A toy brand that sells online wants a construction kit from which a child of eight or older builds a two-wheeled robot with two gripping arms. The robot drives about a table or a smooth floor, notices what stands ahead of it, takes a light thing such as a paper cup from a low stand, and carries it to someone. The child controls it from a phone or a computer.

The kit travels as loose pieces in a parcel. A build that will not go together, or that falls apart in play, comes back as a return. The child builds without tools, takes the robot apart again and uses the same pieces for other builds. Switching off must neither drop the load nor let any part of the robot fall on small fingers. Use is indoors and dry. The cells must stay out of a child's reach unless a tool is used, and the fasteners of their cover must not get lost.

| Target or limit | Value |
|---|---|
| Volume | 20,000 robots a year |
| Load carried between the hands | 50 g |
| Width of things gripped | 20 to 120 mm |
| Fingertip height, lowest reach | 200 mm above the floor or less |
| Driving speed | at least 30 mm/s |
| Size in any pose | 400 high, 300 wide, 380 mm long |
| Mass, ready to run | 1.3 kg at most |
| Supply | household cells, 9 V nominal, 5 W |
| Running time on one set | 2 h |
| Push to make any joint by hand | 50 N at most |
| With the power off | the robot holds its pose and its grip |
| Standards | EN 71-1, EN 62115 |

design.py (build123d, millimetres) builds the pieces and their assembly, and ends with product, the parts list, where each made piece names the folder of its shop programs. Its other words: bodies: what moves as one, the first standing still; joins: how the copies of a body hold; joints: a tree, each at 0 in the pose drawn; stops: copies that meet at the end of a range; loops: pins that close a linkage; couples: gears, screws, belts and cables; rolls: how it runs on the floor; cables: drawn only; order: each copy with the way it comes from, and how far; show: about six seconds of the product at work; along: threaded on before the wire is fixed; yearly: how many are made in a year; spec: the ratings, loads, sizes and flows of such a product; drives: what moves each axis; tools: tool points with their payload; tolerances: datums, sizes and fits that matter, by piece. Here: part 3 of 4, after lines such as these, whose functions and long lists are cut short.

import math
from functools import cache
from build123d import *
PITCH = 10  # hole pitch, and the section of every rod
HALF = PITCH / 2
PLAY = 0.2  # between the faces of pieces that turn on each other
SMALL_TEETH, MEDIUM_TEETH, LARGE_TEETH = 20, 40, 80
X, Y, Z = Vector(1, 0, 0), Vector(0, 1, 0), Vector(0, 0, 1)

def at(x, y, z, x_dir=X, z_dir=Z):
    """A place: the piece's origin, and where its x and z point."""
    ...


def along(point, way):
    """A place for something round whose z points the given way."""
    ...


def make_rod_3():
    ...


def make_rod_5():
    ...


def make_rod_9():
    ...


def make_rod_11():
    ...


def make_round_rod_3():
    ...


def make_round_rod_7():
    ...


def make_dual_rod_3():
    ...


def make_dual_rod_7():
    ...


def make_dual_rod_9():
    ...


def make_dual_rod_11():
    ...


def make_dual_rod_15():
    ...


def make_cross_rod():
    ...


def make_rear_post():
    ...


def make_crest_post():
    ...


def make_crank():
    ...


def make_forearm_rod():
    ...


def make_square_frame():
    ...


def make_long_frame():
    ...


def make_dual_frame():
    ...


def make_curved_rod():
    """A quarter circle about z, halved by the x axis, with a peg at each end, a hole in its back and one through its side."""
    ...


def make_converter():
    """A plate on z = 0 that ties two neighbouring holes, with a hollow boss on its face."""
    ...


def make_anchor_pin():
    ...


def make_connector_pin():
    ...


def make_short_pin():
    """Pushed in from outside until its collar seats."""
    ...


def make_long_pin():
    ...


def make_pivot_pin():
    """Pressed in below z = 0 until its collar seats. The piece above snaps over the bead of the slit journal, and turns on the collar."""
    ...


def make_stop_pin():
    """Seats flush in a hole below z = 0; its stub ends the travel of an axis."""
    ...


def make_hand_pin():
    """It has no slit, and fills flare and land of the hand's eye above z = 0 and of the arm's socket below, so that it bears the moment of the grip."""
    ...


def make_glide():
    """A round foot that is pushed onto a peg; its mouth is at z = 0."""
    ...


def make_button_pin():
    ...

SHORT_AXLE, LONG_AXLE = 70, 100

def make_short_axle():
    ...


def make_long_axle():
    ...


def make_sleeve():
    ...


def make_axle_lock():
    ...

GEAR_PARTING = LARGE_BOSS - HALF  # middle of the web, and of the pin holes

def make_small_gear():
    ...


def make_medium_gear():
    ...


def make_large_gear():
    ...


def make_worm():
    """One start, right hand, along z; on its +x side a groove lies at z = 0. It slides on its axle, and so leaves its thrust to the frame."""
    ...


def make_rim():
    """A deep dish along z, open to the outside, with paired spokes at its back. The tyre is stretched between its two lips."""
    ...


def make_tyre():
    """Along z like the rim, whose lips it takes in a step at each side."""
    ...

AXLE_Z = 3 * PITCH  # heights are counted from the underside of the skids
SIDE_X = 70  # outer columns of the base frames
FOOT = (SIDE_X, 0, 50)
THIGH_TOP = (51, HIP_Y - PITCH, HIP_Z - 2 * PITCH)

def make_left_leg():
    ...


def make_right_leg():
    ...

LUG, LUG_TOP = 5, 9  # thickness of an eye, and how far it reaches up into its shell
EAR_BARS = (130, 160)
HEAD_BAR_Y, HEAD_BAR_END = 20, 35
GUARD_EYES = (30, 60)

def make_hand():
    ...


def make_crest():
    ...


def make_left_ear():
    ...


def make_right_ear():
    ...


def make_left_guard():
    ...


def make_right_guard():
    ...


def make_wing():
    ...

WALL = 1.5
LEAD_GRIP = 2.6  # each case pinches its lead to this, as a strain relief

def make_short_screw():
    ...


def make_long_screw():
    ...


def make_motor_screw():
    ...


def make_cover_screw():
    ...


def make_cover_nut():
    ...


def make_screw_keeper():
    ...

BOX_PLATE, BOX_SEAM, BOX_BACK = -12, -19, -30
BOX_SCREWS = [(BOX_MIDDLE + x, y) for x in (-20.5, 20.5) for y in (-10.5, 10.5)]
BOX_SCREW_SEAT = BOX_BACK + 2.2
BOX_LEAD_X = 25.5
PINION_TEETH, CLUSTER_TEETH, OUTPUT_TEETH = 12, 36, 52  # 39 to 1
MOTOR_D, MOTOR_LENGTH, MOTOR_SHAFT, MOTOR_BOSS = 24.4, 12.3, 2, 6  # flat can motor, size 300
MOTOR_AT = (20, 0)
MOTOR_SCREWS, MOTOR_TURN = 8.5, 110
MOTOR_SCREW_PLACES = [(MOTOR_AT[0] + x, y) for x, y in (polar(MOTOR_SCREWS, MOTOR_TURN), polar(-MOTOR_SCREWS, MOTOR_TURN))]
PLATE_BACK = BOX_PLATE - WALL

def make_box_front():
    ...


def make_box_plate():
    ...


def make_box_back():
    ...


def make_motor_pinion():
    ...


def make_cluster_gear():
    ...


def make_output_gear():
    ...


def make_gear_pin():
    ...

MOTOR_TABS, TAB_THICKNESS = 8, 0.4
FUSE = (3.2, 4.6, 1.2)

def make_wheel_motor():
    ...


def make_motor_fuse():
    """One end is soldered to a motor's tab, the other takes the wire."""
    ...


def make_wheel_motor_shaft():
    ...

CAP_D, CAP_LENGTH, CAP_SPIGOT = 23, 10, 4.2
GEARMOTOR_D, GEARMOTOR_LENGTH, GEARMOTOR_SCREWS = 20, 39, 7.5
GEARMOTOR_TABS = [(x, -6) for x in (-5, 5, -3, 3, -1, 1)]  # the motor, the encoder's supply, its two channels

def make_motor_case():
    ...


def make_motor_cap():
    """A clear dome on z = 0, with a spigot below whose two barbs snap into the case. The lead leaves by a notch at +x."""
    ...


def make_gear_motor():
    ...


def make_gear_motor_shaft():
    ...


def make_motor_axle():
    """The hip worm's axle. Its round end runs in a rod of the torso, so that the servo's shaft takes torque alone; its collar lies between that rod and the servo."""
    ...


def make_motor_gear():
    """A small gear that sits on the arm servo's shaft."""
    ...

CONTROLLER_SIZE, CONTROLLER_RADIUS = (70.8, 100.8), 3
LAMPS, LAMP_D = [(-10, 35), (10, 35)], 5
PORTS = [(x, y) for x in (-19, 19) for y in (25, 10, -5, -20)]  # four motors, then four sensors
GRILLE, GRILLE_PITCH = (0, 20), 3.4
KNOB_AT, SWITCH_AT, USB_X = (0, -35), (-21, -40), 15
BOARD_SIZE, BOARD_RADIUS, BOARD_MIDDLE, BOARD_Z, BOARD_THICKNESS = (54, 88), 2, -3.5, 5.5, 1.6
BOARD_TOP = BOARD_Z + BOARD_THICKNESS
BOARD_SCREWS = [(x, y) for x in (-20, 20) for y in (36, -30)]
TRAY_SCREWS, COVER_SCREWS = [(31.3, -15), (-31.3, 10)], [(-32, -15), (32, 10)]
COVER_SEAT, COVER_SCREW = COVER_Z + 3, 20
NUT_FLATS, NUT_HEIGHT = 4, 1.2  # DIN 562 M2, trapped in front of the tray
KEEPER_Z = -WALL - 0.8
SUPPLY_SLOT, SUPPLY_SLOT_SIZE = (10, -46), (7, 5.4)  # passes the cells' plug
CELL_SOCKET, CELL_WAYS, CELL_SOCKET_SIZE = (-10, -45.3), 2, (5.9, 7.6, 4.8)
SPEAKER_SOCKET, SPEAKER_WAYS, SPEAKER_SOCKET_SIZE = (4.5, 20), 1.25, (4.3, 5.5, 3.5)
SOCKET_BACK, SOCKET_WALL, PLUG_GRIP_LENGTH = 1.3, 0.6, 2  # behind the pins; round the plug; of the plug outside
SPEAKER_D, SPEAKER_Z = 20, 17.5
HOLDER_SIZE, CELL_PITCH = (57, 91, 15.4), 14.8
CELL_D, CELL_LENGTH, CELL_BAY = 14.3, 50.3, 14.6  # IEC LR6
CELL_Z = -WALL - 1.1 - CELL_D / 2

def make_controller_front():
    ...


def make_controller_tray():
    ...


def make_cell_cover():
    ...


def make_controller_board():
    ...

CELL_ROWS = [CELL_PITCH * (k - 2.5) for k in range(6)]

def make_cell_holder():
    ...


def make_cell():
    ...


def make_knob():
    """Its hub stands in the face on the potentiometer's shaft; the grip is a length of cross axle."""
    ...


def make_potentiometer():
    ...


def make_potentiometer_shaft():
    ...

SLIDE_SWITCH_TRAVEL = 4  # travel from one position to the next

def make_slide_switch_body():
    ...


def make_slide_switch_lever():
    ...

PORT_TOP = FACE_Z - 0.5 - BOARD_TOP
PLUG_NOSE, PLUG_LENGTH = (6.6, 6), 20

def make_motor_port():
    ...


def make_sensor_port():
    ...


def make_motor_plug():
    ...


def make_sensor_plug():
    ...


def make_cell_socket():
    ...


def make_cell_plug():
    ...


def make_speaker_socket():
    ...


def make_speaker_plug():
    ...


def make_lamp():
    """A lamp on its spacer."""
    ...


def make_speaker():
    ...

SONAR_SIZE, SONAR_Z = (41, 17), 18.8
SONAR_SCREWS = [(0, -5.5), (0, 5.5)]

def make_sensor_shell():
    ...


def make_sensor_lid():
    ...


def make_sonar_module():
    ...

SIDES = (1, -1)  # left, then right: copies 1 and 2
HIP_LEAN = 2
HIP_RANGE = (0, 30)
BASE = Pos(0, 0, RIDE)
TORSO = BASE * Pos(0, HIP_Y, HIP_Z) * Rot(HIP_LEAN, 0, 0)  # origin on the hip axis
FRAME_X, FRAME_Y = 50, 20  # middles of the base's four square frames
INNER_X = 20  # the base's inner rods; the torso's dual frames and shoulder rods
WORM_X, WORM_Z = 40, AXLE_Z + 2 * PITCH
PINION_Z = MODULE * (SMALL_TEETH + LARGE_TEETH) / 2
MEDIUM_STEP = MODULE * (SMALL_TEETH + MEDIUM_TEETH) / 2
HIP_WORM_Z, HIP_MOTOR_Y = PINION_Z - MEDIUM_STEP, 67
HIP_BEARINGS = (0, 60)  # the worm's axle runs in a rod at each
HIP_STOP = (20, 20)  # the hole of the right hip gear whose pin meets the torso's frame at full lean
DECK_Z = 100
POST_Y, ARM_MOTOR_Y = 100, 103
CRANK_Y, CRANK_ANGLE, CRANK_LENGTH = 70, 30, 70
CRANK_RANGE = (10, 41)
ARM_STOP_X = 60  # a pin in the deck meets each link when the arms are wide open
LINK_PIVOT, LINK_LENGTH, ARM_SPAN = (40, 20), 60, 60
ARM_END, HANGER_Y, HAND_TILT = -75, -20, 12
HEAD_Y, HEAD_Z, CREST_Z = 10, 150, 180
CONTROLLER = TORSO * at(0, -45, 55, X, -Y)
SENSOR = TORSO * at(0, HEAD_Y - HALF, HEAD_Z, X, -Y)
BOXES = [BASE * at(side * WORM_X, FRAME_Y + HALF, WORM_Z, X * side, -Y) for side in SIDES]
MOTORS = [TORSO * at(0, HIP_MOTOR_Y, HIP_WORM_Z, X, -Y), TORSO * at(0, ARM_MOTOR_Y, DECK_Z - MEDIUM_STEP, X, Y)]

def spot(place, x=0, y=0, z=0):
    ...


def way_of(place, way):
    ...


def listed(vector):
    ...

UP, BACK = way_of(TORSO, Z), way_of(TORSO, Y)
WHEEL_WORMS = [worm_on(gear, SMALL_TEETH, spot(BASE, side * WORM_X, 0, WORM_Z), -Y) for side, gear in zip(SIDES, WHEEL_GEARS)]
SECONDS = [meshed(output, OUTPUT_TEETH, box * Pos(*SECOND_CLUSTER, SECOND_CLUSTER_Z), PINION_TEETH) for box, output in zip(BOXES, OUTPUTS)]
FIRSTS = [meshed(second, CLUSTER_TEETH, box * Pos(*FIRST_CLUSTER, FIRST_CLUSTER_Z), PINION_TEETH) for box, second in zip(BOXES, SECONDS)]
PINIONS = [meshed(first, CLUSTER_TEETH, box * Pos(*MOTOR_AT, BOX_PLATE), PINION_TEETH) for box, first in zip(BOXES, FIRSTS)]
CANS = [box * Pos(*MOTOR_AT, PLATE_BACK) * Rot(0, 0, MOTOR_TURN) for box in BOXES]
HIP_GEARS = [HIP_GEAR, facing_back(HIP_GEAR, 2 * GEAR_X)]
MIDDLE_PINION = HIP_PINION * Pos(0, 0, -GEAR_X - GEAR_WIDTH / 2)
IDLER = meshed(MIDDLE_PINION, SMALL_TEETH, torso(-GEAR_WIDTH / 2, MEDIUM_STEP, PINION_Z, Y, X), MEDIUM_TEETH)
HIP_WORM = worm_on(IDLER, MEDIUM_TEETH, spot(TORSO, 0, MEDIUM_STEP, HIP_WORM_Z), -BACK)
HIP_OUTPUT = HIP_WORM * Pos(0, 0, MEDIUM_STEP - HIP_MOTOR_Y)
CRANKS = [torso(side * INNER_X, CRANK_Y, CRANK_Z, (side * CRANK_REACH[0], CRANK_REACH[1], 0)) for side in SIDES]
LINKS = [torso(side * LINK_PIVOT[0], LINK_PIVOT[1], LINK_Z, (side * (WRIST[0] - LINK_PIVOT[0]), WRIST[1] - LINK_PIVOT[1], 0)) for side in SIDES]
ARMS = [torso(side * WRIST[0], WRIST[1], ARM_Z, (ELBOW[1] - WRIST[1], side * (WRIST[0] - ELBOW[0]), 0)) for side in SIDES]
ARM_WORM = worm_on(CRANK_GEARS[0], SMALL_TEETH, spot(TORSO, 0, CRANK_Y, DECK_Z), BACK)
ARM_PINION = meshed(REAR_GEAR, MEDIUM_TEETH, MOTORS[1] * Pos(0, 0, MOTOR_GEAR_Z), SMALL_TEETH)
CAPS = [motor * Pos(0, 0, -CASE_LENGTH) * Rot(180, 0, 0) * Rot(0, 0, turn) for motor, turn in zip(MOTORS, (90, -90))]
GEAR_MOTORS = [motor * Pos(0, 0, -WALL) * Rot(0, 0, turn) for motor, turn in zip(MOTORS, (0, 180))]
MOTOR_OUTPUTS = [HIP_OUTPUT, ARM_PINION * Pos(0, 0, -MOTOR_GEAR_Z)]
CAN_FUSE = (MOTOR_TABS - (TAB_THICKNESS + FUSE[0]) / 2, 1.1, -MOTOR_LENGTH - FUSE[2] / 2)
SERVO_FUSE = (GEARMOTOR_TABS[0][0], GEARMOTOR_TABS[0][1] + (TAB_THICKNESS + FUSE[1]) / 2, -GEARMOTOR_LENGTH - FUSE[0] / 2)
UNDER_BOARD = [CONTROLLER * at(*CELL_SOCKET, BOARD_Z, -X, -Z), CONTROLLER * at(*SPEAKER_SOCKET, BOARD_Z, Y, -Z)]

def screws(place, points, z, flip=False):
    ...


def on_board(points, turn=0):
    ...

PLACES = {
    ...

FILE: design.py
    "Motor cap": CAPS,
    "Gear motor": GEAR_MOTORS,
    "Gear motor shaft": [output * Pos(0, 0, -WALL) for output in MOTOR_OUTPUTS],
    "Motor axle": [HIP_OUTPUT],
    "Motor gear": [ARM_PINION],
    "Motor fuse": [can * Pos(*CAN_FUSE) for can in CANS] + [motor * at(*SERVO_FUSE, Z, X) for motor in GEAR_MOTORS],
    "Motor screw": [place for box in BOXES for place in screws(box, MOTOR_SCREW_PLACES, BOX_PLATE)]
                   + [place for motor in MOTORS for place in screws(motor, [(GEARMOTOR_SCREWS, 0), (-GEARMOTOR_SCREWS, 0)], 0)],
    "Long screw": [place for box in BOXES for place in screws(box, BOX_SCREWS, BOX_SCREW_SEAT, True)],
    "Cover screw": screws(CONTROLLER, COVER_SCREWS, COVER_SEAT, True),
    "Screw keeper": screws(CONTROLLER, COVER_SCREWS, KEEPER_Z),
    "Cover nut": screws(CONTROLLER, COVER_SCREWS, 0),
    "Short screw": screws(CONTROLLER, BOARD_SCREWS, BOARD_Z, True) + screws(CONTROLLER, TRAY_SCREWS, -WALL, True) + screws(SENSOR, SONAR_SCREWS, SONAR_Z - WALL, True),
    "Controller front": [CONTROLLER],
    "Controller tray": [CONTROLLER],
    "Cell cover": [CONTROLLER],
    "Controller board": [CONTROLLER * Pos(0, 0, BOARD_Z)],
    "Cell holder": [CONTROLLER * Pos(0, 0, -WALL)],
    "Cell": [CONTROLLER * along((-(-1) ** k * CELL_LENGTH / 2, y, CELL_Z), X * (-1) ** k) for k, y in enumerate(CELL_ROWS)],
    "Knob": [CONTROLLER * Pos(*KNOB_AT)],
    "Potentiometer": on_board([KNOB_AT]),
    "Potentiometer shaft": on_board([KNOB_AT]),
    "Power switch": on_board([SWITCH_AT], 90),
    "Power switch lever": on_board([SWITCH_AT], 90),
    "Motor port": on_board(PORTS[:4]),
    "Sensor port": on_board(PORTS[4:]),
    "Cell socket": UNDER_BOARD[:1],
    "Cell plug": UNDER_BOARD[:1],
    "Speaker socket": UNDER_BOARD[1:],
    "Speaker plug": UNDER_BOARD[1:],
    "Red lamp": on_board(LAMPS[:1]),
    "Green lamp": on_board(LAMPS[1:]),
    "Speaker": [CONTROLLER * Pos(*GRILLE, SPEAKER_Z)],
    "Motor plug": [place * Pos(0, 0, PORT_TOP) for place in on_board(PORTS[:4])],
    "Sensor plug": [place * Pos(0, 0, PORT_TOP) for place in on_board(PORTS[4:5])],
    "Sensor shell": [SENSOR],
    "Sensor lid": [SENSOR],
    "Ultrasonic module": [SENSOR * Pos(0, 0, SONAR_Z)],
}

# ---------------------------------------------------------------- pins
PINS = []  # the pin, the two pieces that it is pressed into, and the way from the first to the second


def pinned(first, second, frame, point, way, kind="Anchor pin"):
    """Sets a pin on the face between two pieces; second is None for a pin that grips in one piece only."""
    PLACES.setdefault(kind, []).append(frame * along(point, way))
    PINS.append((f"{kind}-{len(PLACES[kind])}", first, second, way_of(frame, way)))
    return PINS[-1][0]


LEGS, EARS, GUARDS = ([f"{hand} {piece}-1" for hand in ("Left", "Right")] for piece in ("leg", "ear", "guard"))
TIE_PINS, LEG_PINS, GUARD_PINS, PIVOTS, LINK_PINS, BUTTONS, ARM_STOPS = [], [], [], [], [], [], []
for n, side in enumerate(SIDES, 1):
    front, rear, inner, arm = f"Square frame-{n}", f"Square frame-{n + 2}", f"Dual rod 9-{n}", ARMS[n - 1]
    upright, lower, upper = f"Long frame-{n}", f"Dual rod 11-{n}", f"Dual rod 11-{n + 2}"
    # base
    for piece, x, z in ((f"Dual rod 3-{n}", SIDE_X, AXLE_Z), (f"Dual rod 3-{n + 2}", SIDE_X, AXLE_Z + PITCH), (LEGS[n - 1], SIDE_X, FOOT[2]), (f"Grey dual rod 3-{n + 2}", WORM_X - PITCH, AXLE_Z)):
        pinned(rear, piece, BASE, (side * x, FRAME_Y - HALF, z), -Y)
        pinned(piece, front, BASE, (side * x, HALF - FRAME_Y, z), -Y)
    TIE_PINS.append(pinned(inner, "Dual rod 15-3", BASE, (side * INNER_X, 30, 15), -Z, "Long pin"))
    pinned("Dual rod 15-3", rear, BASE, (side * FRAME_X, 25, 20), -Y)
    pinned(inner, "Cross rod-1", BASE, (side * INNER_X, -25, AXLE_Z), -Y)
    pinned(front, "Rod 11-2", BASE, (side * 40, -25, 10), -Y, "Connector pin")
    BUTTONS.append(pinned(LEGS[n - 1], None, BASE, (side * (SIDE_X - HALF), *FOOT[1:]), X * side, "Button pin"))
    LEG_PINS.append([pinned(f"Large gear-{n}", LEGS[n - 1], BASE, (side * (THIGH_TOP[0] + HALF), THIGH_TOP[1] + y, THIGH_TOP[2]), X * side, "Long pin") for y in (-PITCH, PITCH)])
    # torso
    for z in (-20, 20):
        pinned(f"Dual frame-{n}", upright, TORSO, (side * 25, 40, z), X * side, "Connector pin")
    for bearing, y in enumerate(HIP_BEARINGS, 5):
        pinned(f"Dual rod 3-{bearing}", f"Dual frame-{n}", TORSO, (side * 15, y, HIP_WORM_Z), X * side)
    pinned(f"Rod 5-{n + 2}", upright, TORSO, (side * 25, 40, PINION_Z), X * side, "Connector pin")
    pinned(lower, upright, TORSO, (side * 25, 20, DECK_Z - PITCH), X * side, "Connector pin")
    # shoulders
    pinned(lower, "Cross rod-2", TORSO, (side * INNER_X, 50, DECK_Z - HALF), Z)
    pinned("Cross rod-2", upper, TORSO, (side * INNER_X, 50, DECK_Z + HALF), Z)
    pinned(lower, "Dual rod 7-1", TORSO, (side * INNER_X, -15, DECK_Z - PITCH), -Y)
    pinned("Dual rod 7-1", "Long frame-3", TORSO, (side * PITCH, -20, DECK_Z - HALF), Z)
    pinned(upper, "Rounded rod 7-4", TORSO, (side * INNER_X, -15, DECK_Z + PITCH), -Y)
    pinned("Dual rod 3-7", f"Rear post-{n}", TORSO, (side * 15, POST_Y, DECK_Z), X * side)
    # head
    pinned(upper, "Rod 5-1", TORSO, (side * INNER_X, HEAD_Y, 115), Z)
    pinned("Rod 5-1", "Square frame-5", TORSO, (side * INNER_X, HEAD_Y, 125), Z)
    pinned("Square frame-5", "Dual rod 7-3", TORSO, (side * INNER_X, HEAD_Y + HALF, EAR_BARS[1]), Y)
    pinned("Dual rod 7-3", f"Crest post-{n}", TORSO, (side * PITCH, HEAD_BAR_Y, EAR_BARS[1] + HALF), Z)
    for crest, way in (("Crest-1", -1), ("Crest-2", 1)):
        pinned(f"Crest post-{n}", crest, TORSO, (side * PITCH, HEAD_BAR_Y + way * HALF, CREST_Z), Y * way)
    # arm
    pinned(f"Dual rod 15-{n}", f"Grey dual rod 3-{n}", arm, (0, HANGER_Y, -HALF), -Z)
    pinned(f"Grey dual rod 3-{n}", f"Forearm rod-{n}", arm, (side * HALF, HANGER_Y, -2 * PITCH), X * side, "Connector pin")
    pinned(f"Dual rod 15-{n}", f"Hand-{n}", arm, (0, ARM_END, 0), -Y, "Hand pin")
    GUARD_PINS.append([pinned(f"Forearm rod-{n}", GUARDS[n - 1], arm, (side * PITCH, -y, -2 * PITCH - HALF - LUG), -Z, "Short pin") for y in GUARD_EYES])
    LINK_PINS.append(pinned(f"Rounded rod 7-{n}", None, LINKS[n - 1], (LINK_LENGTH / 2, 0, HALF), Z, "Link pin"))
    PIVOTS.append([pinned("Long frame-3", None, LINKS[n - 1], (0, 0, -HALF - PLAY), Z, "Pivot pin"),
                   pinned(f"Rounded rod 7-{n}", None, arm, (0, 0, -HALF - PLAY), Z, "Pivot pin"),
                   pinned(f"Dual rod 15-{n}", None, arm, (0, ARM_SPAN, HALF), Z, "Pivot pin")])
    ARM_STOPS.append(pinned("Long frame-3", None, TORSO, (side * ARM_STOP_X, LINK_PIVOT[1], DECK_Z + HALF), Z, "Stop pin"))
HIP_STOP_PIN = pinned("Large gear-2", None, HIP_GEARS[1], (*HIP_STOP, GEAR_PARTING - HALF), -Z, "Stop pin")
for y in (0, 40):
    pinned("Long frame-2", "Rod 11-3", TORSO, (-25, y, DECK_Z - MEDIUM_STEP), X, "Connector pin")
for piece, z in (("Rod 11-3", DECK_Z - MEDIUM_STEP), ("Rear post-2", DECK_Z - PITCH), ("Rear post-2", DECK_Z + PITCH)):
    pinned(piece, "Rod 5-2", TORSO, (-25, POST_Y, z), -X, "Connector pin")
pinned("Square frame-5", "Dual rod 7-2", TORSO, (0, HEAD_Y + HALF, EAR_BARS[0]), Y)
pinned("Square frame-5", "Dual rod 3-8", TORSO, (0, HEAD_Y - HALF, 130), -Y)
pinned("Dual rod 3-8", "Rounded rod 3-1", TORSO, (0, -25, 130), -Y)
pinned("Controller front-1", "Rounded rod 3-2", TORSO, (-CONTROLLER_SIZE[0] / 2, -50, 80), -X)


def copies(name, piece):
    return [place * piece for place in PLACES[name]]


if __name__ == "__main__":
    assembly = Compound(children=[
        *copies("Square frame", make_square_frame()),  # Square frame
        *copies("Long frame", make_long_frame()),  # Long frame
        *copies("Dual frame", make_dual_frame()),  # Dual frame
        *copies("Rod 11", make_rod_11()),  # Rod 11
        *copies("Grey rod 9", make_rod_9()),  # Grey rod 9
        *copies("Rod 5", make_rod_5()),  # Rod 5
        *copies("Grey rod 3", make_rod_3()),  # Grey rod 3
        *copies("Rounded rod 7", make_round_rod_7()),  # Rounded rod 7
        *copies("Rounded rod 3", make_round_rod_3()),  # Rounded rod 3
        *copies("Dual rod 15", make_dual_rod_15()),  # Dual rod 15
        *copies("Dual rod 11", make_dual_rod_11()),  # Dual rod 11
        *copies("Dual rod 9", make_dual_rod_9()),  # Dual rod 9
        *copies("Dual rod 7", make_dual_rod_7()),  # Dual rod 7
        *copies("Dual rod 3", make_dual_rod_3()),  # Dual rod 3
        *copies("Grey dual rod 3", make_dual_rod_3()),  # Grey dual rod 3
        *copies("Cross rod", make_cross_rod()),  # Cross rod
        *copies("Rear post", make_rear_post()),  # Rear post
        *copies("Crest post", make_crest_post()),  # Crest post
        *copies("Crank", make_crank()),  # Crank
        *copies("Forearm rod", make_forearm_rod()),  # Forearm rod
        *copies("Curved rod", make_curved_rod()),  # Curved rod
        *copies("Converter", make_converter()),  # Converter
        *copies("Left leg", make_left_leg()),  # Left leg
        *copies("Right leg", make_right_leg()),  # Right leg
        *copies("Anchor pin", make_anchor_pin()),  # Anchor pin
        *copies("Short pin", make_short_pin()),  # Short pin
        *copies("Link pin", make_short_pin()),  # Link pin
        *copies("Connector pin", make_connector_pin()),  # Connector pin
        *copies("Long pin", make_long_pin()),  # Long pin
        *copies("Pivot pin", make_pivot_pin()),  # Pivot pin
        *copies("Button pin", make_button_pin()),  # Button pin
        *copies("Hand pin", make_hand_pin()),  # Hand pin
        *copies("Stop pin", make_stop_pin()),  # Stop pin
        *copies("Glide", make_glide()),  # Glide
        *copies("Short axle", make_short_axle()),  # Short axle
        *copies("Long axle", make_long_axle()),  # Long axle
        *copies("Sleeve", make_sleeve()),  # Sleeve
        *copies("Axle lock", make_axle_lock()),  # Axle lock
        *copies("Small gear", make_small_gear()),  # Small gear
        *copies("Medium gear", make_medium_gear()),  # Medium gear
        *copies("Large gear", make_large_gear()),  # Large gear
        *copies("Worm", make_worm()),  # Worm
        *copies("Rim", make_rim()),  # Rim
        *copies("Tyre", make_tyre()),  # Tyre
        *copies("Hand", make_hand()),  # Hand
        *copies("Crest", make_crest()),  # Crest
        *copies("Left ear", make_left_ear()),  # Left ear
        *copies("Right ear", make_right_ear()),  # Right ear
        *copies("Left guard", make_left_guard()),  # Left guard
        *copies("Right guard", make_right_guard()),  # Right guard
        *copies("Wing", make_wing()),  # Wing
        *copies("Motor box front", make_box_front()),  # Motor box front
        *copies("Motor box plate", make_box_plate()),  # Motor box plate
        *copies("Motor box back", make_box_back()),  # Motor box back
        *copies("Output gear", make_output_gear()),  # Output gear
        *copies("Cluster gear", make_cluster_gear()),  # Cluster gear
        *copies("Motor case", make_motor_case()),  # Motor case
        *copies("Motor cap", make_motor_cap()),  # Motor cap
        *copies("Motor axle", make_motor_axle()),  # Motor axle
        *copies("Motor gear", make_motor_gear()),  # Motor gear
        *copies("Controller front", make_controller_front()),  # Controller front
        *copies("Controller tray", make_controller_tray()),  # Controller tray
        *copies("Cell cover", make_cell_cover()),  # Cell cover
        *copies("Knob", make_knob()),  # Knob
        *copies("Controller board", make_controller_board()),  # Controller board
        *copies("Sensor shell", make_sensor_shell()),  # Sensor shell
        *copies("Sensor lid", make_sensor_lid()),  # Sensor lid
        *copies("Motor pinion", make_motor_pinion()),  # Motor pinion
        *copies("Cover screw", make_cover_screw()),  # Cover screw
        *copies("Cover nut", make_cover_nut()),  # Cover nut
        *copies("Screw keeper", make_screw_keeper()),  # Screw keeper
        *copies("Gear pin", make_gear_pin()),  # Gear pin
        *copies("Wheel motor", make_wheel_motor()),  # Wheel motor
        *copies("Wheel motor shaft", make_wheel_motor_shaft()),  # Wheel motor shaft
        *copies("Gear motor", make_gear_motor()),  # Gear motor
        *copies("Gear motor shaft", make_gear_motor_shaft()),  # Gear motor shaft
        *copies("Motor fuse", make_motor_fuse()),  # Motor fuse
        *copies("Motor screw", make_motor_screw()),  # Motor screw
        *copies("Long screw", make_long_screw()),  # Long screw
        *copies("Short screw", make_short_screw()),  # Short screw
        *copies("Cell holder", make_cell_holder()),  # Cell holder
        *copies("Cell", make_cell()),  # Cell
        *copies("Potentiometer", make_potentiometer()),  # Potentiometer
        *copies("Potentiometer shaft", make_potentiometer_shaft()),  # Potentiometer shaft
        *copies("Power switch", make_slide_switch_body()),  # Power switch
        *copies("Power switch lever", make_slide_switch_lever()),  # Power switch lever
        *copies("Motor port", make_motor_port()),  # Motor port
        *copies("Sensor port", make_sensor_port()),  # Sensor port
        *copies("Cell socket", make_cell_socket()),  # Cell socket
        *copies("Cell plug", make_cell_plug()),  # Cell plug
        *copies("Speaker socket", make_speaker_socket()),  # Speaker socket
        *copies("Speaker plug", make_speaker_plug()),  # Speaker plug
        *copies("Red lamp", make_lamp()),  # Red lamp
        *copies("Green lamp", make_lamp()),  # Green lamp
        *copies("Speaker", make_speaker()),  # Speaker
        *copies("Motor plug", make_motor_plug()),  # Motor plug
        *copies("Sensor plug", make_sensor_plug()),  # Sensor plug
        *copies("Ultrasonic module", make_sonar_module()),  # Ultrasonic module
    ])

# ---------------------------------------------------------------- the product
BLACK, GREY, BLUE, MAGENTA, CLEAR_BLUE, SMOKED = "black plastic", "#8e8e90 plastic", "#3f8fd2 plastic", "#c4307f plastic", "#0070e0 clear plastic", "#202022 clear plastic"
WHEEL_MOTOR = "small brushed DC motor 300 with suppression capacitor, 6 V, 9000 rpm, 0.0007 N m"
GEAR_MOTOR = "planetary servo gear motor 20 mm with two-channel Hall encoder, six wires, 6 V, 50:1, 230 rpm, 0.06 N m"
POTENTIOMETER = "PCB potentiometer 9 mm without bush, 10k linear, D shaft 6, 12.5 high"
SWITCH = "slide switch SPDT, 12.7 x 6.9, 4 mm travel, lever 4"  # 3 A


def tapped(x, depth):
    return [{"male": False, "d": 2, "pitch": 0.4, "from": [side * x, 0, 0], "to": [side * x, 0, -depth]} for side in SIDES]


PIECES = {
    "Square frame": {"folder": "square_frame", "material": "ABS", "finish": BLACK},
    "Long frame": {"folder": "long_frame", "material": "ABS", "finish": BLACK},
    "Dual frame": {"folder": "dual_frame", "material": "ABS", "finish": BLACK},
    "Rod 11": {"folder": "rod_11", "material": "ABS", "finish": BLACK},
    "Grey rod 9": {"folder": "rod_9", "material": "ABS", "finish": GREY},
    "Rod 5": {"folder": "rod_5", "material": "ABS", "finish": BLACK},
    "Grey rod 3": {"folder": "rod_3", "material": "ABS", "finish": GREY},
    "Rounded rod 7": {"folder": "round_rod_7", "material": "ABS", "finish": BLACK},
    "Rounded rod 3": {"folder": "round_rod_3", "material": "ABS", "finish": BLACK},
    "Dual rod 15": {"folder": "dual_rod_15", "material": "ABS", "finish": BLACK},
    "Dual rod 11": {"folder": "dual_rod_11", "material": "ABS", "finish": BLACK},
    "Dual rod 9": {"folder": "dual_rod_9", "material": "ABS", "finish": BLACK},
    "Dual rod 7": {"folder": "dual_rod_7", "material": "ABS", "finish": BLACK},
    "Dual rod 3": {"folder": "dual_rod_3", "material": "ABS", "finish": BLACK},
    "Grey dual rod 3": {"folder": "dual_rod_3", "material": "ABS", "finish": GREY},
    "Cross rod": {"folder": "cross_rod", "material": "ABS", "finish": BLACK},
    "Rear post": {"folder": "rear_post", "material": "ABS", "finish": BLACK},
    "Crest post": {"folder": "crest_post", "material": "ABS", "finish": BLACK},
    "Crank": {"folder": "crank", "material": "ABS", "finish": GREY},
    "Forearm rod": {"folder": "forearm_rod", "material": "ABS", "finish": GREY},
    "Curved rod": {"folder": "curved_rod", "material": "ABS", "finish": GREY},
    "Converter": {"folder": "converter", "material": "ABS", "finish": GREY},
    "Left leg": {"folder": "left_leg", "material": "ABS", "finish": BLACK},
    "Right leg": {"folder": "right_leg", "material": "ABS", "finish": BLACK},
    "Anchor pin": {"folder": "anchor_pin", "material": "acetal (POM)", "finish": BLUE},
    "Short pin": {"folder": "short_pin", "material": "acetal (POM)", "finish": MAGENTA},
    "Link pin": {"folder": "short_pin", "material": "acetal (POM)", "finish": BLUE},
    "Connector pin": {"folder": "connector_pin", "material": "acetal (POM)", "finish": MAGENTA},
    "Long pin": {"folder": "long_pin", "material": "acetal (POM)", "finish": BLUE},
    "Pivot pin": {"folder": "pivot_pin", "material": "acetal (POM)", "finish": BLUE},
    "Button pin": {"folder": "button_pin", "material": "acetal (POM)", "finish": GREY},
    "Hand pin": {"folder": "hand_pin", "material": "acetal (POM)", "finish": BLACK},
    "Stop pin": {"folder": "stop_pin", "material": "acetal (POM)", "finish": BLACK},
    "Glide": {"folder": "glide", "material": "acetal (POM)", "finish": BLACK},
    "Short axle": {"folder": "short_axle", "material": "acetal (POM)", "finish": BLACK},
    "Long axle": {"folder": "long_axle", "material": "acetal (POM)", "finish": BLACK},
    "Sleeve": {"folder": "sleeve", "material": "acetal (POM)", "finish": GREY},
    "Axle lock": {"folder": "axle_lock", "material": "acetal (POM)", "finish": GREY},
    "Small gear": {"folder": "small_gear", "material": "acetal (POM)", "finish": MAGENTA},

    "Medium gear": {"folder": "medium_gear", "material": "acetal (POM)", "finish": BLUE},
    "Large gear": {"folder": "large_gear", "material": "PA6", "finish": "#d9cb2e plastic"},
    "Worm": {"folder": "worm", "material": "PA6", "finish": GREY},
    "Rim": {"folder": "rim", "material": "ABS", "finish": MAGENTA},
    "Tyre": {"folder": "tyre", "material": "TPE", "finish": "black rubber"},
    "Hand": {"folder": "hand", "material": "PC", "finish": CLEAR_BLUE},
    "Crest": {"folder": "crest", "material": "PC", "finish": CLEAR_BLUE},
    "Left ear": {"folder": "left_ear", "material": "PC", "finish": CLEAR_BLUE},
    "Right ear": {"folder": "right_ear", "material": "PC", "finish": CLEAR_BLUE},
    "Left guard": {"folder": "left_guard", "material": "ABS", "finish": BLUE},
    "Right guard": {"folder": "right_guard", "material": "ABS", "finish": BLUE},
    "Wing": {"folder": "wing", "material": "ABS", "finish": BLUE},
    "Motor box front": {"folder": "box_front", "material": "PC", "finish": SMOKED},
    "Motor box plate": {"folder": "box_plate", "material": "ABS", "finish": GREY},
    "Motor box back": {"folder": "box_back", "material": "PC", "finish": SMOKED},
    "Output gear": {"folder": "output_gear", "material": "acetal (POM)", "finish": "white plastic"},
    "Cluster gear": {"folder": "cluster_gear", "material": "PA6", "finish": "white plastic"},
    "Motor case": {"folder": "motor_case", "material": "ABS", "finish": GREY},
    "Motor cap": {"folder": "motor_cap", "material": "PC", "finish": "clear"},
    "Motor axle": {"folder": "motor_axle", "material": "acetal (POM)", "finish": BLACK},
    "Motor gear": {"folder": "motor_gear", "material": "PA6", "finish": MAGENTA},
    "Controller front": {"folder": "controller_front", "material": "ABS", "finish": GREY},
    "Controller tray": {"folder": "controller_tray", "material": "ABS", "finish": GREY},
    "Cell cover": {"folder": "cell_cover", "material": "PC", "finish": SMOKED},
    "Knob": {"folder": "knob", "material": "acetal (POM)", "finish": "#e2581c plastic"},
    "Controller board": {"folder": "controller_board", "material": "FR4", "finish": "green"},
    "Sensor shell": {"folder": "sensor_shell", "material": "ABS", "finish": "#e9e8de plastic"},
    "Sensor lid": {"folder": "sensor_lid", "material": "ABS", "finish": "#e9e8de plastic"},
    "Motor pinion": {"bought": "brass motor pinion, module 0.4, 12 teeth, for a 2 mm shaft", "material": "brass C360", "finish": "brass", "grams": 0.45},
    "Gear pin": {"bought": "ISO2338 1.5x12"},
    "Wheel motor": {"bought": WHEEL_MOTOR, "material": "steel", "finish": "zinc steel", "grams": 21.6, "threads": tapped(MOTOR_SCREWS, 3)},
    "Wheel motor shaft": {"bought": WHEEL_MOTOR, "material": "steel", "finish": "steel", "grams": 0.24},
    "Gear motor": {"bought": GEAR_MOTOR, "material": "steel", "finish": "zinc steel", "grams": 38, "threads": tapped(GEARMOTOR_SCREWS, 3.5)},
    "Gear motor shaft": {"bought": GEAR_MOTOR, "material": "steel", "finish": "steel", "grams": 0.6},
    "Motor fuse": {"bought": "resettable PTC fuse with solder ends, holds 0.4 A, 16 V", "material": "copper", "finish": "zinc steel", "grams": 0.05},
    "Motor screw": {"bought": "ISO7045 M2x4"},  # with a nylon locking patch, which the name leaves out
    "Cover screw": {"bought": f"ISO7045 M2x{COVER_SCREW}"},
    "Cover nut": {"bought": "square nut DIN 562 M2", "material": "steel", "finish": "zinc steel", "grams": 0.12,
                  "threads": [{"male": False, "d": 2, "pitch": 0.4, "from": [0, 0, 0], "to": [0, 0, NUT_HEIGHT]}]},
    "Screw keeper": {"bought": "nylon retaining washer for M2, 4 x 0.5", "material": "PA6", "finish": "white plastic", "grams": 0.01},
    "Long screw": {"bought": "TAPPING 2.2x22"},
    "Short screw": {"bought": "TAPPING 2.2x9.5"},
    "Cell holder": {"bought": "battery holder 6 x AA, flat, spring contacts, leads 100 long, 9 V 2.4 Ah", "material": "ABS", "finish": BLACK, "grams": 20},
    "Cell": {"bought": "CELL AA", "grams": 23},
    "Potentiometer": {"bought": POTENTIOMETER, "material": "zinc steel", "finish": "zinc steel", "grams": 2},
    "Potentiometer shaft": {"bought": POTENTIOMETER, "material": "PA6", "finish": BLACK, "grams": 0.2},
    "Power switch": {"bought": SWITCH, "material": "zinc steel", "finish": "zinc steel", "grams": 1.54},
    "Power switch lever": {"bought": SWITCH, "material": "acetal (POM)", "finish": BLACK, "grams": 0.3},
    "Motor port": {"bought": "round board socket, 6 pins, one wide key, 2 A", "material": "PA6", "finish": "#6c6c6e plastic", "grams": 0.9},
    "Sensor port": {"bought": "round board socket, 4 pins, two narrow keys, 2 A", "material": "PA6", "finish": "#6c6c6e plastic", "grams": 0.9},
    "Cell socket": {"bought": "board socket JST PH S2B-PH-K, 2 pins, keyed, 2 A", "material": "PA6", "finish": "white plastic", "grams": 0.2},
    "Cell plug": {"bought": "plug JST PHR-2, 2 pins, keyed, 2 A, crimped to the leads", "material": "PA6", "finish": "white plastic", "grams": 0.15},
    "Speaker socket": {"bought": "board socket Molex PicoBlade 53048-0210, 2 pins, keyed, 1 A", "material": "PA6", "finish": "white plastic", "grams": 0.07},
    "Speaker plug": {"bought": "plug Molex PicoBlade 51021-0200, 2 pins, keyed, 1 A, crimped to the leads", "material": "PA6", "finish": "white plastic", "grams": 0.05},
    "Red lamp": {"bought": "LED 5 mm red on a spacer, 2 V 5 mA", "material": "acrylic", "finish": "#c8281e plastic", "grams": 0.2},
    "Green lamp": {"bought": "LED 5 mm green on a spacer, 2 V 5 mA", "material": "acrylic", "finish": "#1f9d3a plastic", "grams": 0.2},
    "Speaker": {"bought": "micro speaker 20 mm with leads, 32 ohm, 0.25 W", "material": "zinc steel", "finish": "blackened steel", "grams": 2.5},
    "Motor plug": {"bought": "round moulded plug, 6 pins, one wide keyway, 2 A, on a 3 mm lead", "material": "PVC", "finish": GREY, "grams": 5},
    "Sensor plug": {"bought": "round moulded plug, 4 pins, two narrow keyways, 2 A, on a 3 mm lead", "material": "PVC", "finish": "white plastic", "grams": 5},
    "Ultrasonic module": {"bought": "ultrasonic ranging sensor module, 40 kHz, 3.3 V", "material": "aluminium", "finish": "#3a3a3c paint", "grams": 8.5},
}


def named(piece, *numbers):
    """Those copies of a piece, or all of them."""
    return [f"{piece}-{n}" for n in numbers or range(1, len(PLACES[piece]) + 1)]


def all_of(*pieces):
    return [copy for piece in pieces for copy in named(piece)]


HANDED = list(zip((1, 2), ("left", "right")))
# Sleeves are loose; each is counted with its axle
BODIES = {
    "base": ["Square frame-1"],
    "torso": [*all_of("Long frame", "Dual frame", "Rod 5", "Grey rod 3", "Converter", "Dual rod 11", "Dual rod 7", "Rear post", "Crest post", "Rounded rod 3", "Crest", "Left ear", "Right ear",
                      "Motor case", "Motor cap", "Gear motor", "Controller front", "Controller tray", "Cell cover", "Controller board", "Cell holder", "Cell", "Potentiometer", "Power switch",
                      "Motor port", "Sensor port", "Cell socket", "Cell plug", "Speaker socket", "Speaker plug", "Red lamp", "Green lamp", "Speaker", "Motor plug", "Sensor plug",
                      "Sensor shell", "Sensor lid", "Ultrasonic module", "Short screw", "Cover screw", "Cover nut", "Screw keeper"),
              "Square frame-5", "Rod 11-3", "Rounded rod 7-4", "Cross rod-2", *named("Dual rod 3", 5, 6, 7, 8), *named("Motor screw", 5, 6, 7, 8), *named("Motor fuse", 3, 4)],
    "hip pinion": ["Long axle-2", *named("Small gear", 3, 4, 9), *named("Sleeve", 7, 8)],
    "hip idler": ["Short axle-7", "Medium gear-1", *named("Sleeve", 5, 6)],
    "hip worm": ["Motor axle-1", "Worm-3", *named("Sleeve", 9, 10), "Gear motor shaft-1"],
    "arm worm": ["Short axle-8", "Worm-4", "Axle lock-1", "Medium gear-2"],
    "arm motor": ["Motor gear-1", "Gear motor shaft-2"],
    "knob": ["Knob-1", "Potentiometer shaft-1"],
    "switch": ["Power switch lever-1"],
}
for n, hand in HANDED:
    BODIES |= {
        f"{hand} wheel": [f"Short axle-{n}", f"Small gear-{n}", f"Rim-{n}", f"Tyre-{n}", *named("Sleeve", 2 * n - 1, 2 * n)],
        f"{hand} worm": [f"Short axle-{n + 2}", f"Worm-{n}", f"Output gear-{n}"],
        f"{hand} second cluster": [f"Cluster gear-{n}"],
        f"{hand} first cluster": [f"Cluster gear-{n + 2}"],
        f"{hand} rotor": [f"Wheel motor shaft-{n}", f"Motor pinion-{n}"],
        f"{hand} crank": [f"Short axle-{n + 4}", f"Small gear-{n + 6}", f"Crank-{n}", f"Wing-{n}"],
        f"{hand} arm": [f"Dual rod 15-{n}", f"Grey dual rod 3-{n}", f"Forearm rod-{n}", f"Hand-{n}", GUARDS[n - 1]],
        f"{hand} link": [f"Rounded rod 7-{n}"],
    }
for pin_copy, first, _, _ in PINS:
    next((body for body in BODIES.values() if first in body), BODIES["base"]).append(pin_copy)

PRESSED = [(pin_copy, piece) for pin_copy, *pair, _ in PINS for piece in pair if piece] + [
    ("Motor case-1", "Dual frame-2"), ("Motor case-2", "Rod 11-3"), ("Cell cover-1", "Dual rod 7-1"), ("Cell cover-1", "Dual frame-2"), ("Sensor lid-1", "Square frame-5"),
    *(("Long axle-1", gear) for gear in named("Large gear") + named("Small gear", 5, 6)), *(("Long axle-2", gear) for gear in named("Small gear", 3, 4, 9)),
    ("Short axle-7", "Medium gear-1"), ("Gear motor shaft-1", "Motor axle-1"), ("Short axle-8", "Axle lock-1"), ("Short axle-8", "Medium gear-2"), ("Gear motor shaft-2", "Motor gear-1"),
    ("Potentiometer shaft-1", "Knob-1"), *zip(all_of("Motor plug", "Sensor plug"), all_of("Motor port", "Sensor port")), ("Cell plug-1", "Cell socket-1"), ("Speaker plug-1", "Speaker socket-1"),
]
for n, _ in HANDED:
    PRESSED += [
        (f"Square frame-{n + 2}", "Rod 11-1"), (f"Motor box front-{n}", f"Square frame-{n + 2}"), (f"Motor box back-{n}", "Grey rod 9-1"),
        (f"Curved rod-{n}", "Cross rod-1"), (f"Curved rod-{n}", "Rounded rod 7-3"), (f"Curved rod-{n + 2}", f"Dual rod 9-{n}"), (f"Curved rod-{n + 2}", f"Glide-{n}"),
        (f"Short axle-{n}", f"Small gear-{n}"), (f"Short axle-{n}", f"Rim-{n}"), (f"Short axle-{n + 2}", f"Output gear-{n}"),
        (f"Wheel motor shaft-{n}", f"Motor pinion-{n}"), *((gear_pin, f"Motor box plate-{n}") for gear_pin in named("Gear pin", n, n + 2)),
        *((converter, piece) for converter in named("Converter", n, n + 2) for piece in (f"Long frame-{n}", f"Grey rod 3-{n}")),
        *((f"Rear post-{n}", rod) for rod in named("Dual rod 11", n, n + 2)), *((EARS[n - 1], bar) for bar in named("Dual rod 7", 2, 3)),
        (f"Short axle-{n + 4}", f"Small gear-{n + 6}"), (f"Short axle-{n + 4}", f"Crank-{n}"), (f"Wing-{n}", f"Crank-{n}"),
    ]
ON_BOARD = all_of("Motor port", "Sensor port", "Cell socket", "Speaker socket", "Red lamp", "Green lamp", "Potentiometer", "Power switch")
# The kit's pins, pegs and axles are pushed in and pulled out by hand, and friction alone holds them; so do the plugs.
# An anchor pin, a peg or a gear on its axle takes about 40 N, a long pin 55, and the controller 33, as only two of its four slit pegs grip.
# The worms slide on their axles between two bearings. The tyres need no join: they are stretched 3 % between the rims' lips, and driven by ribs.
JOINS = ([[*pair, "press"] for pair in PRESSED] + [[*pair, "snap"] for pair in zip(named("Motor cap"), named("Motor case"))]
         + [[part, "Controller board-1", "solder"] for part in ON_BOARD] + [[*pair, "solder"] for pair in zip(named("Motor fuse"), all_of("Wheel motor", "Gear motor"))]
         + [[*pair, "snap"] for n, _ in HANDED for pair in zip(PIVOTS[n - 1], (f"Rounded rod 7-{n}", f"Dual rod 15-{n}", f"Crank-{n}"))]
         + [["Speaker-1", "Controller front-1", "glue"], ["Cell holder-1", "Controller tray-1", "glue"]])


def hinge(name, on, place, axis, moves=None, **more):
    return {"name": name, "type": "hinge", "on": on, "moves": moves or name, "at": listed(place.position), "axis": listed(axis), **more}


def geared(follows, drive, ratio, *between):
    return {"follows": follows, "drive": drive, "ratio": ratio, "between": list(between)}


JOINTS = [
    hinge("hip", "base", TORSO, X, "torso", range=[limit - HIP_LEAN for limit in HIP_RANGE]),
    hinge("hip pinion", "torso", MIDDLE_PINION, X), hinge("hip idler", "torso", IDLER, X), hinge("hip worm", "torso", HIP_WORM, -BACK),
    hinge("arms", "torso", CRANKS[0], -UP, "left crank", range=[limit - CRANK_ANGLE for limit in CRANK_RANGE]),
    hinge("right crank", "torso", CRANKS[1], UP), hinge("arm worm", "torso", ARM_WORM, BACK), hinge("arm motor", "torso", ARM_PINION, BACK),
    hinge("knob", "torso", PLACES["Potentiometer"][0], BACK, range=[-150, 150], holds_by=["Potentiometer shaft-1", "Potentiometer-1"]),
    {"name": "switch", "type": "slide", "on": "torso", "moves": "switch", "at": listed(PLACES["Power switch"][0].position), "axis": listed(UP), "range": [0, SLIDE_SWITCH_TRAVEL],
     "holds_by": ["Power switch lever-1", "Power switch-1"]},
]
COUPLES = [
    geared("hip pinion", "hip", LARGE_TEETH / SMALL_TEETH, "Small gear-3", "Large gear-1"),
    geared("hip idler", "hip pinion", -SMALL_TEETH / MEDIUM_TEETH, "Medium gear-1", "Small gear-9"),
    geared("hip worm", "hip idler", MEDIUM_TEETH, "Worm-3", "Medium gear-1"),
    geared("arm worm", "arms", -SMALL_TEETH, "Worm-4", "Small gear-7"),
    geared("right crank", "arm worm", -1 / SMALL_TEETH, "Small gear-8", "Worm-4"),
    geared("arm motor", "arm worm", -MEDIUM_TEETH / SMALL_TEETH, "Motor gear-1", "Medium gear-2"),
]
LOOPS = []
for n, hand in HANDED:
    k = n - 1
    JOINTS += [
        hinge(f"{hand} wheel", "base", PLACES["Rim"][k], X), hinge(f"{hand} worm", "base", WHEEL_WORMS[k], -Y), hinge(f"{hand} second cluster", "base", SECONDS[k], -Y),
        hinge(f"{hand} first cluster", "base", FIRSTS[k], -Y), hinge(f"{hand} rotor", "base", PINIONS[k], -Y),
        hinge(f"{hand} arm", f"{hand} crank", ARMS[k] * Pos(0, ARM_SPAN), UP), hinge(f"{hand} link", "torso", LINKS[k], UP),
    ]
    COUPLES += [
        geared(f"{hand} worm", f"{hand} wheel", -SMALL_TEETH, f"Worm-{n}", f"Small gear-{n}"),
        geared(f"{hand} second cluster", f"{hand} worm", -OUTPUT_TEETH / PINION_TEETH, f"Cluster gear-{n}", f"Output gear-{n}"),
        geared(f"{hand} first cluster", f"{hand} second cluster", -CLUSTER_TEETH / PINION_TEETH, f"Cluster gear-{n + 2}", f"Cluster gear-{n}"),
        geared(f"{hand} rotor", f"{hand} first cluster", -CLUSTER_TEETH / PINION_TEETH, f"Motor pinion-{n}", f"Cluster gear-{n + 2}"),
    ]
    LOOPS.append({"between": [f"{hand} arm", f"{hand} link"], "at": listed(ARMS[k].position), "axis": listed(UP)})


# ---------------------------------------------------------------- order of assembly
GROUPS = {}


def built(*steps):
    """Steps (what, the way it comes from, how far); the pins that tie it to what is there go in just before it."""
    there, order = set(), []
    by_hand = {copy for what, _, _ in steps for copy in ([what] if isinstance(what, str) else what)}
    for what, way, travel in steps:
        names = [what] if isinstance(what, str) else what
        new = set().union(*(GROUPS[name][0] if name in GROUPS else {name} for name in names))
        order += [{"group": name[1:], "steps": GROUPS[name][1]} for name in names if name in GROUPS]
        for pin_copy, first, second, toward in PINS:
            if pin_copy not in by_hand and {first, second} & there and {first, second} & new:
                order.append({"put": [pin_copy], "from": listed(toward if first in there else -toward), "travel": 2 * PITCH})
                there.add(pin_copy)
        order.append({"put": names} | ({"from": listed(way), "travel": travel} if there else {}))
        there |= new
    return there, order


def group(name, *steps):
    GROUPS["@" + name] = built(*steps)
    return "@" + name


def first(what):
    return what, None, 0


def motor_box(n, hand):
    """The gears go onto pins that stand fast in the plate, and the front closes over them."""
    motor = group(f"{hand} motor", first([f"Wheel motor-{n}", f"Wheel motor shaft-{n}"]), (f"Motor pinion-{n}", -Y, 15), (f"Motor fuse-{n}", Y, 10))
    return group(f"{hand} motor box", first(f"Motor box plate-{n}"), (named("Gear pin", n, n + 2), -Y, 15), (motor, Y, 20), (named("Motor screw", 2 * n - 1, 2 * n), -Y, 15),
                 (f"Cluster gear-{n + 2}", -Y, 15), (f"Cluster gear-{n}", -Y, 15), (f"Output gear-{n}", -Y, 20), (f"Motor box front-{n}", -Y, 25), (f"Motor box back-{n}", Y, 25),
                 (named("Long screw", *range(4 * n - 3, 4 * n + 1)), Y, 30))


def grey_motor(n, name, output):
    out = way_of(MOTORS[n - 1], Z)
    motor = group(f"{name} with its fuse", first([f"Gear motor-{n}", f"Gear motor shaft-{n}"]), (f"Motor fuse-{n + 2}", -out, 10))
    return group(name, first(f"Motor case-{n}"), (motor, -out, 60), (named("Motor screw", 2 * n + 3, 2 * n + 4), out, 15), (output, out, 15), (f"Motor cap-{n}", -out, 15))


def threaded(name, axle, way, *pieces):
    """An axle with what is pushed onto it from one end, in that order."""
    return group(name, first(axle), *((piece, way, LONG_AXLE) for piece in pieces))


def arm_group(n, hand):
    out, back = way_of(ARMS[n - 1], X * SIDES[n - 1]), way_of(ARMS[n - 1], Y)
    return group(f"{hand} arm", first(f"Dual rod 15-{n}"), (f"Grey dual rod 3-{n}", -UP, 20), (f"Forearm rod-{n}", out, 20), (f"Hand-{n}", -back, 20),
                 (GUARDS[n - 1], out, 30), (GUARD_PINS[n - 1], -UP, 20))


BOARD = group("board", first("Controller board-1"), (all_of("Motor port", "Sensor port", "Red lamp", "Green lamp"), -BACK, 20), (all_of("Potentiometer", "Potentiometer shaft"), -BACK, 20),
              (all_of("Power switch", "Power switch lever"), -BACK, 20), (all_of("Cell socket", "Speaker socket"), BACK, 10))
TRAY = group("tray", first("Controller tray-1"), ("Cell holder-1", BACK, 20))  # the holder's plug is passed through the slot first
COVER = group("cover", first("Cell cover-1"), (named("Cover screw"), BACK, 30), (named("Screw keeper"), -BACK, 10))
CONTROLLER_GROUP = group("controller", first("Controller front-1"), ("Speaker-1", BACK, 25), (BOARD, BACK, 25), (named("Short screw", 1, 2, 3, 4), BACK, 20),
                         ("Speaker plug-1", X, 8), ("Cell plug-1", UP, 8), (named("Cover nut"), BACK, 10), (TRAY, BACK, 20), (named("Short screw", 5, 6), BACK, 30),
                         (named("Cell"), BACK, 20), (COVER, BACK, 25), ("Knob-1", -BACK, 20), ("Rounded rod 3-2", -X, 20))
SENSOR_GROUP = group("sensor", first("Sensor shell-1"), ("Ultrasonic module-1", BACK, 40), ("Sensor lid-1", BACK, 25), (named("Short screw", 7, 8), BACK, 30))
HEAD = group("head", first("Square frame-5"), (named("Dual rod 7", 2, 3), BACK, 20), (named("Crest post"), UP, 20), (SENSOR_GROUP, -BACK, 20), ("Dual rod 3-8", -BACK, 60),
             ("Rounded rod 3-1", -BACK, 30), ("Crest-1", -BACK, 70), ("Crest-2", BACK, 20), (EARS[0], X, 20), (EARS[1], -X, 20))
POSTS = group("rear posts", first("Dual rod 3-7"), ("Rear post-1", X, 20), ("Rear post-2", -X, 20), ("Rod 5-2", -X, 20), ("Rod 11-3", X, 60), (grey_motor(2, "arm motor", "Motor gear-1"), X, 60))
ARM_WORM_GROUP = threaded("arm worm", "Short axle-8", -BACK, "Axle lock-1", "Worm-4")
CRANK_AXLES = [threaded(f"{hand} crank axle", f"Short axle-{n + 4}", -UP, f"Small gear-{n + 6}") for n, hand in HANDED]
SHOULDERS = group("shoulders", first("Cross rod-2"), (named("Dual rod 11", 1, 2), -UP, 20), ("Dual rod 7-1", -BACK, 20), ("Long frame-3", UP, 20), (ARM_WORM_GROUP, BACK, 70),
                  (CRANK_AXLES, UP, 40), (named("Dual rod 11", 3, 4), UP, 50), (POSTS, BACK, 130), ("Rounded rod 7-4", -BACK, 20), ("Medium gear-2", BACK, 20))
HIP_DRIVE = threaded("hip drive", grey_motor(1, "hip motor", "Motor axle-1"), -BACK, "Dual rod 3-6", "Sleeve-10", "Worm-3", "Sleeve-9", "Dual rod 3-5")
IDLER_GROUP = threaded("hip idler", "Short axle-7", X, "Sleeve-6", "Medium gear-1", "Sleeve-5")
PINION_GROUP = threaded("hip pinion", "Long axle-2", X, "Sleeve-8", "Small gear-9", "Sleeve-7")
STOP_GEAR = group("right hip gear", first("Large gear-2"), (HIP_STOP_PIN, X, 20))
TORSO_GROUP = group(
    "torso", first("Long frame-2"), ("Dual frame-2", X, 20), ("Rod 5-4", X, 20), (HIP_DRIVE, X, 30), (SHOULDERS, X, 120), (IDLER_GROUP, X, 80), (PINION_GROUP, X, 100),
    ("Rod 5-3", X, 60), ("Dual frame-1", X, 70), ("Long frame-1", X, 60),
    *(step for n, side in enumerate(SIDES, 1) for step in ((f"Grey rod 3-{n}", X * side, 60), (named("Converter", n, n + 2), X * side, 60))), ("Long axle-1", X, 130),
    *(step for n, side, gear in zip((1, 2), SIDES, ("Large gear-1", STOP_GEAR)) for step in ((f"Small gear-{n + 2}", X * side, 50), (gear, X * side, 50), (f"Small gear-{n + 4}", X * side, 50))))
SKID = group("front skid", first("Rounded rod 7-3"), (named("Curved rod", 1, 2), Z, 20))
WHEEL_AXLES = [threaded(f"{hand} wheel axle", f"Short axle-{n}", -X * side, f"Dual rod 3-{n}", *named("Sleeve", 2 * n, 2 * n - 1), f"Small gear-{n}", f"Grey dual rod 3-{n + 2}", f"Dual rod 9-{n}")
               for (n, hand), side in zip(HANDED, SIDES)]
WHEELS = [group(f"{hand} wheel", first(f"Rim-{n}"), (f"Tyre-{n}", -X * SIDES[n - 1], 35)) for n, hand in HANDED]
ORDER = built(
    first("Dual rod 15-3"), (named("Square frame", 3, 4), -Y, 20), ("Rod 11-1", Z, 20), (WHEEL_AXLES, -Y, 70), (TIE_PINS, -Z, 30), (named("Dual rod 3", 3, 4), -Y, 50),
    (LEGS, -Y, 50), (BUTTONS[0], -X, 20), (BUTTONS[1], X, 20), (named("Square frame", 1, 2), -Y, 30), ("Rod 11-2", -Y, 20), ("Cross rod-1", -Y, 20), (SKID, -Y, 20),
    (named("Curved rod", 3, 4), Y, 20), (named("Glide"), -Z, 20), *((wheel, X * side, 20) for wheel, side in zip(WHEELS, SIDES)),
    ([motor_box(n, hand) for n, hand in HANDED], Y, 80), ("Grey rod 9-1", Y, 40), *(step for n, _ in HANDED for step in ((f"Worm-{n}", Z, 40), (f"Short axle-{n + 2}", -Y, 100))),
    (TORSO_GROUP, Z, 60), *((pins, X * side, 30) for pins, side in zip(LEG_PINS, SIDES)),
    (ARM_STOPS + [pivots[0] for pivots in PIVOTS], UP, 30), (named("Rounded rod 7", 1, 2), UP, 30), (LINK_PINS + [pivots[1] for pivots in PIVOTS], UP, 30),
    ([arm_group(n, hand) for n, hand in HANDED], UP, 60), ([pivots[2] for pivots in PIVOTS], UP, 30), (named("Crank"), UP, 30), (named("Wing"), UP, 30), ("Rod 5-1", UP, 50), (HEAD, UP, 50),
    (CONTROLLER_GROUP, -BACK, 20), (all_of("Motor plug", "Sensor plug"), -BACK, 20))[1]  # the controller pulls off its pegs for a change of cells


# ---------------------------------------------------------------- cables
def run(body, frame, *points):
    """Points of a cable on one body; each is (x, y, z) and the cable's direction there."""
    return [[body, listed(spot(frame, *point)), listed(way_of(frame, way).normalized())] for point, way in points]


def from_plug(number):
    return run("torso", CONTROLLER, ((*PORTS[number], BOARD_TOP + PORT_TOP + PLUG_LENGTH), Z))


def cable(d, finish, *runs):
    return {"d": d, "finish": finish, "through": [point for points in runs for point in points]}


def into_box(k):
    return run("base", BOXES[k], ((BOX_LEAD_X, SIDES[k] * 19, BOX_SEAM), -Y * SIDES[k]), ((BOX_LEAD_X, SIDES[k] * 12.5, BOX_SEAM), -Y * SIDES[k]))


LEAD_END = (8, 0, LEAD_GRIP / 2)  # in the cap, where the lead's wires part


def into_cap(k):
    return run("torso", CAPS[k], ((CAP_D / 2 + 1, 0, LEAD_GRIP / 2), -X), (LEAD_END, -X))


def box_wire(k, side):
    """From the end of the lead, past the motor's can, to its fuse or its second tab."""
    hand, behind = SIDES[k], PLATE_BACK - MOTOR_LENGTH - 1.5
    end = (CAN_FUSE[0], CAN_FUSE[1] + FUSE[1] / 4) if side > 0 else (-MOTOR_TABS, 0)
    x, y, _ = spot(Pos(*MOTOR_AT) * Rot(0, 0, MOTOR_TURN), *end)
    return run("base", BOXES[k], ((BOX_LEAD_X, hand * 12.5, BOX_SEAM), -Z), ((BOX_LEAD_X, hand * 12.4, behind + 2.5), -Z),
               ((BOX_LEAD_X - 0.5, hand * 9.5, behind), (-0.3 * (side == hand), -hand, 0)), ((x, y, behind), -X if side == hand else (-0.4, -hand, 0)))


def cap_wire(k, tab):
    """The first goes to the fuse on its tab."""
    end = (SERVO_FUSE[0], SERVO_FUSE[1] + FUSE[1] / 4, -GEARMOTOR_LENGTH - FUSE[0]) if tab == GEARMOTOR_TABS[0] else (*tab, -GEARMOTOR_LENGTH - 2.4)
    return run("torso", CAPS[k], (LEAD_END, -X)) + run("torso", GEAR_MOTORS[k], (end, Z))


def into_plug(k, size, x):
    return run("torso", UNDER_BOARD[k], ((x, size[1] - SOCKET_BACK + PLUG_GRIP_LENGTH, size[2] / 2), -Y))


def cell_wire(side):
    """Up through the tray, and in a loop under the board that lets the tray be laid aside."""
    (x, y), out, z = SUPPLY_SLOT, side * CELL_WAYS / 2, BOARD_Z / 2
    return run("torso", CONTROLLER, ((x + out, -HOLDER_SIZE[1] / 2, -8), (0, -0.6, 1)), ((x + out, y - 1, -WALL / 2), Z), ((x + out, y + 4, z), Y), ((x + out, -15, z), Y),
               ((0, x - 15 + out, z), -X), ((-x - out, -15, z), -Y)) + into_plug(0, CELL_SOCKET_SIZE, out)


def speaker_wire(side):
    """Between two ports, and round the board's edge."""
    edge, out = BOARD_SIZE[0] / 2, side * SPEAKER_WAYS / 2
    y = (PORTS[4][1] + PORTS[5][1]) / 2 + out
    return run("torso", CONTROLLER, ((GRILLE[0] + 4.5, GRILLE[1] + 3 * out, SPEAKER_Z - 2.6), (0.6, 0, -1)), ((13, y, BOARD_TOP + 4), X), ((edge - 2, y, BOARD_TOP + 3.5), X),
               ((edge + 2.5, y, BOARD_Z + 0.8), -Z), ((edge - 2, y, BOARD_Z / 2 - 0.5), -X)) + into_plug(1, SPEAKER_SOCKET_SIZE, out)


GREY_LEAD, WHITE_LEAD, WIRES = "#9a9a9c plastic", "white plastic", ("red plastic", BLACK, "yellow plastic", "green plastic", "blue plastic", "white plastic")
OVER_SHOULDER = DECK_Z + PITCH + HALF + 2.5  # two leads lie over the shoulders' front rod, as no gap under it passes them
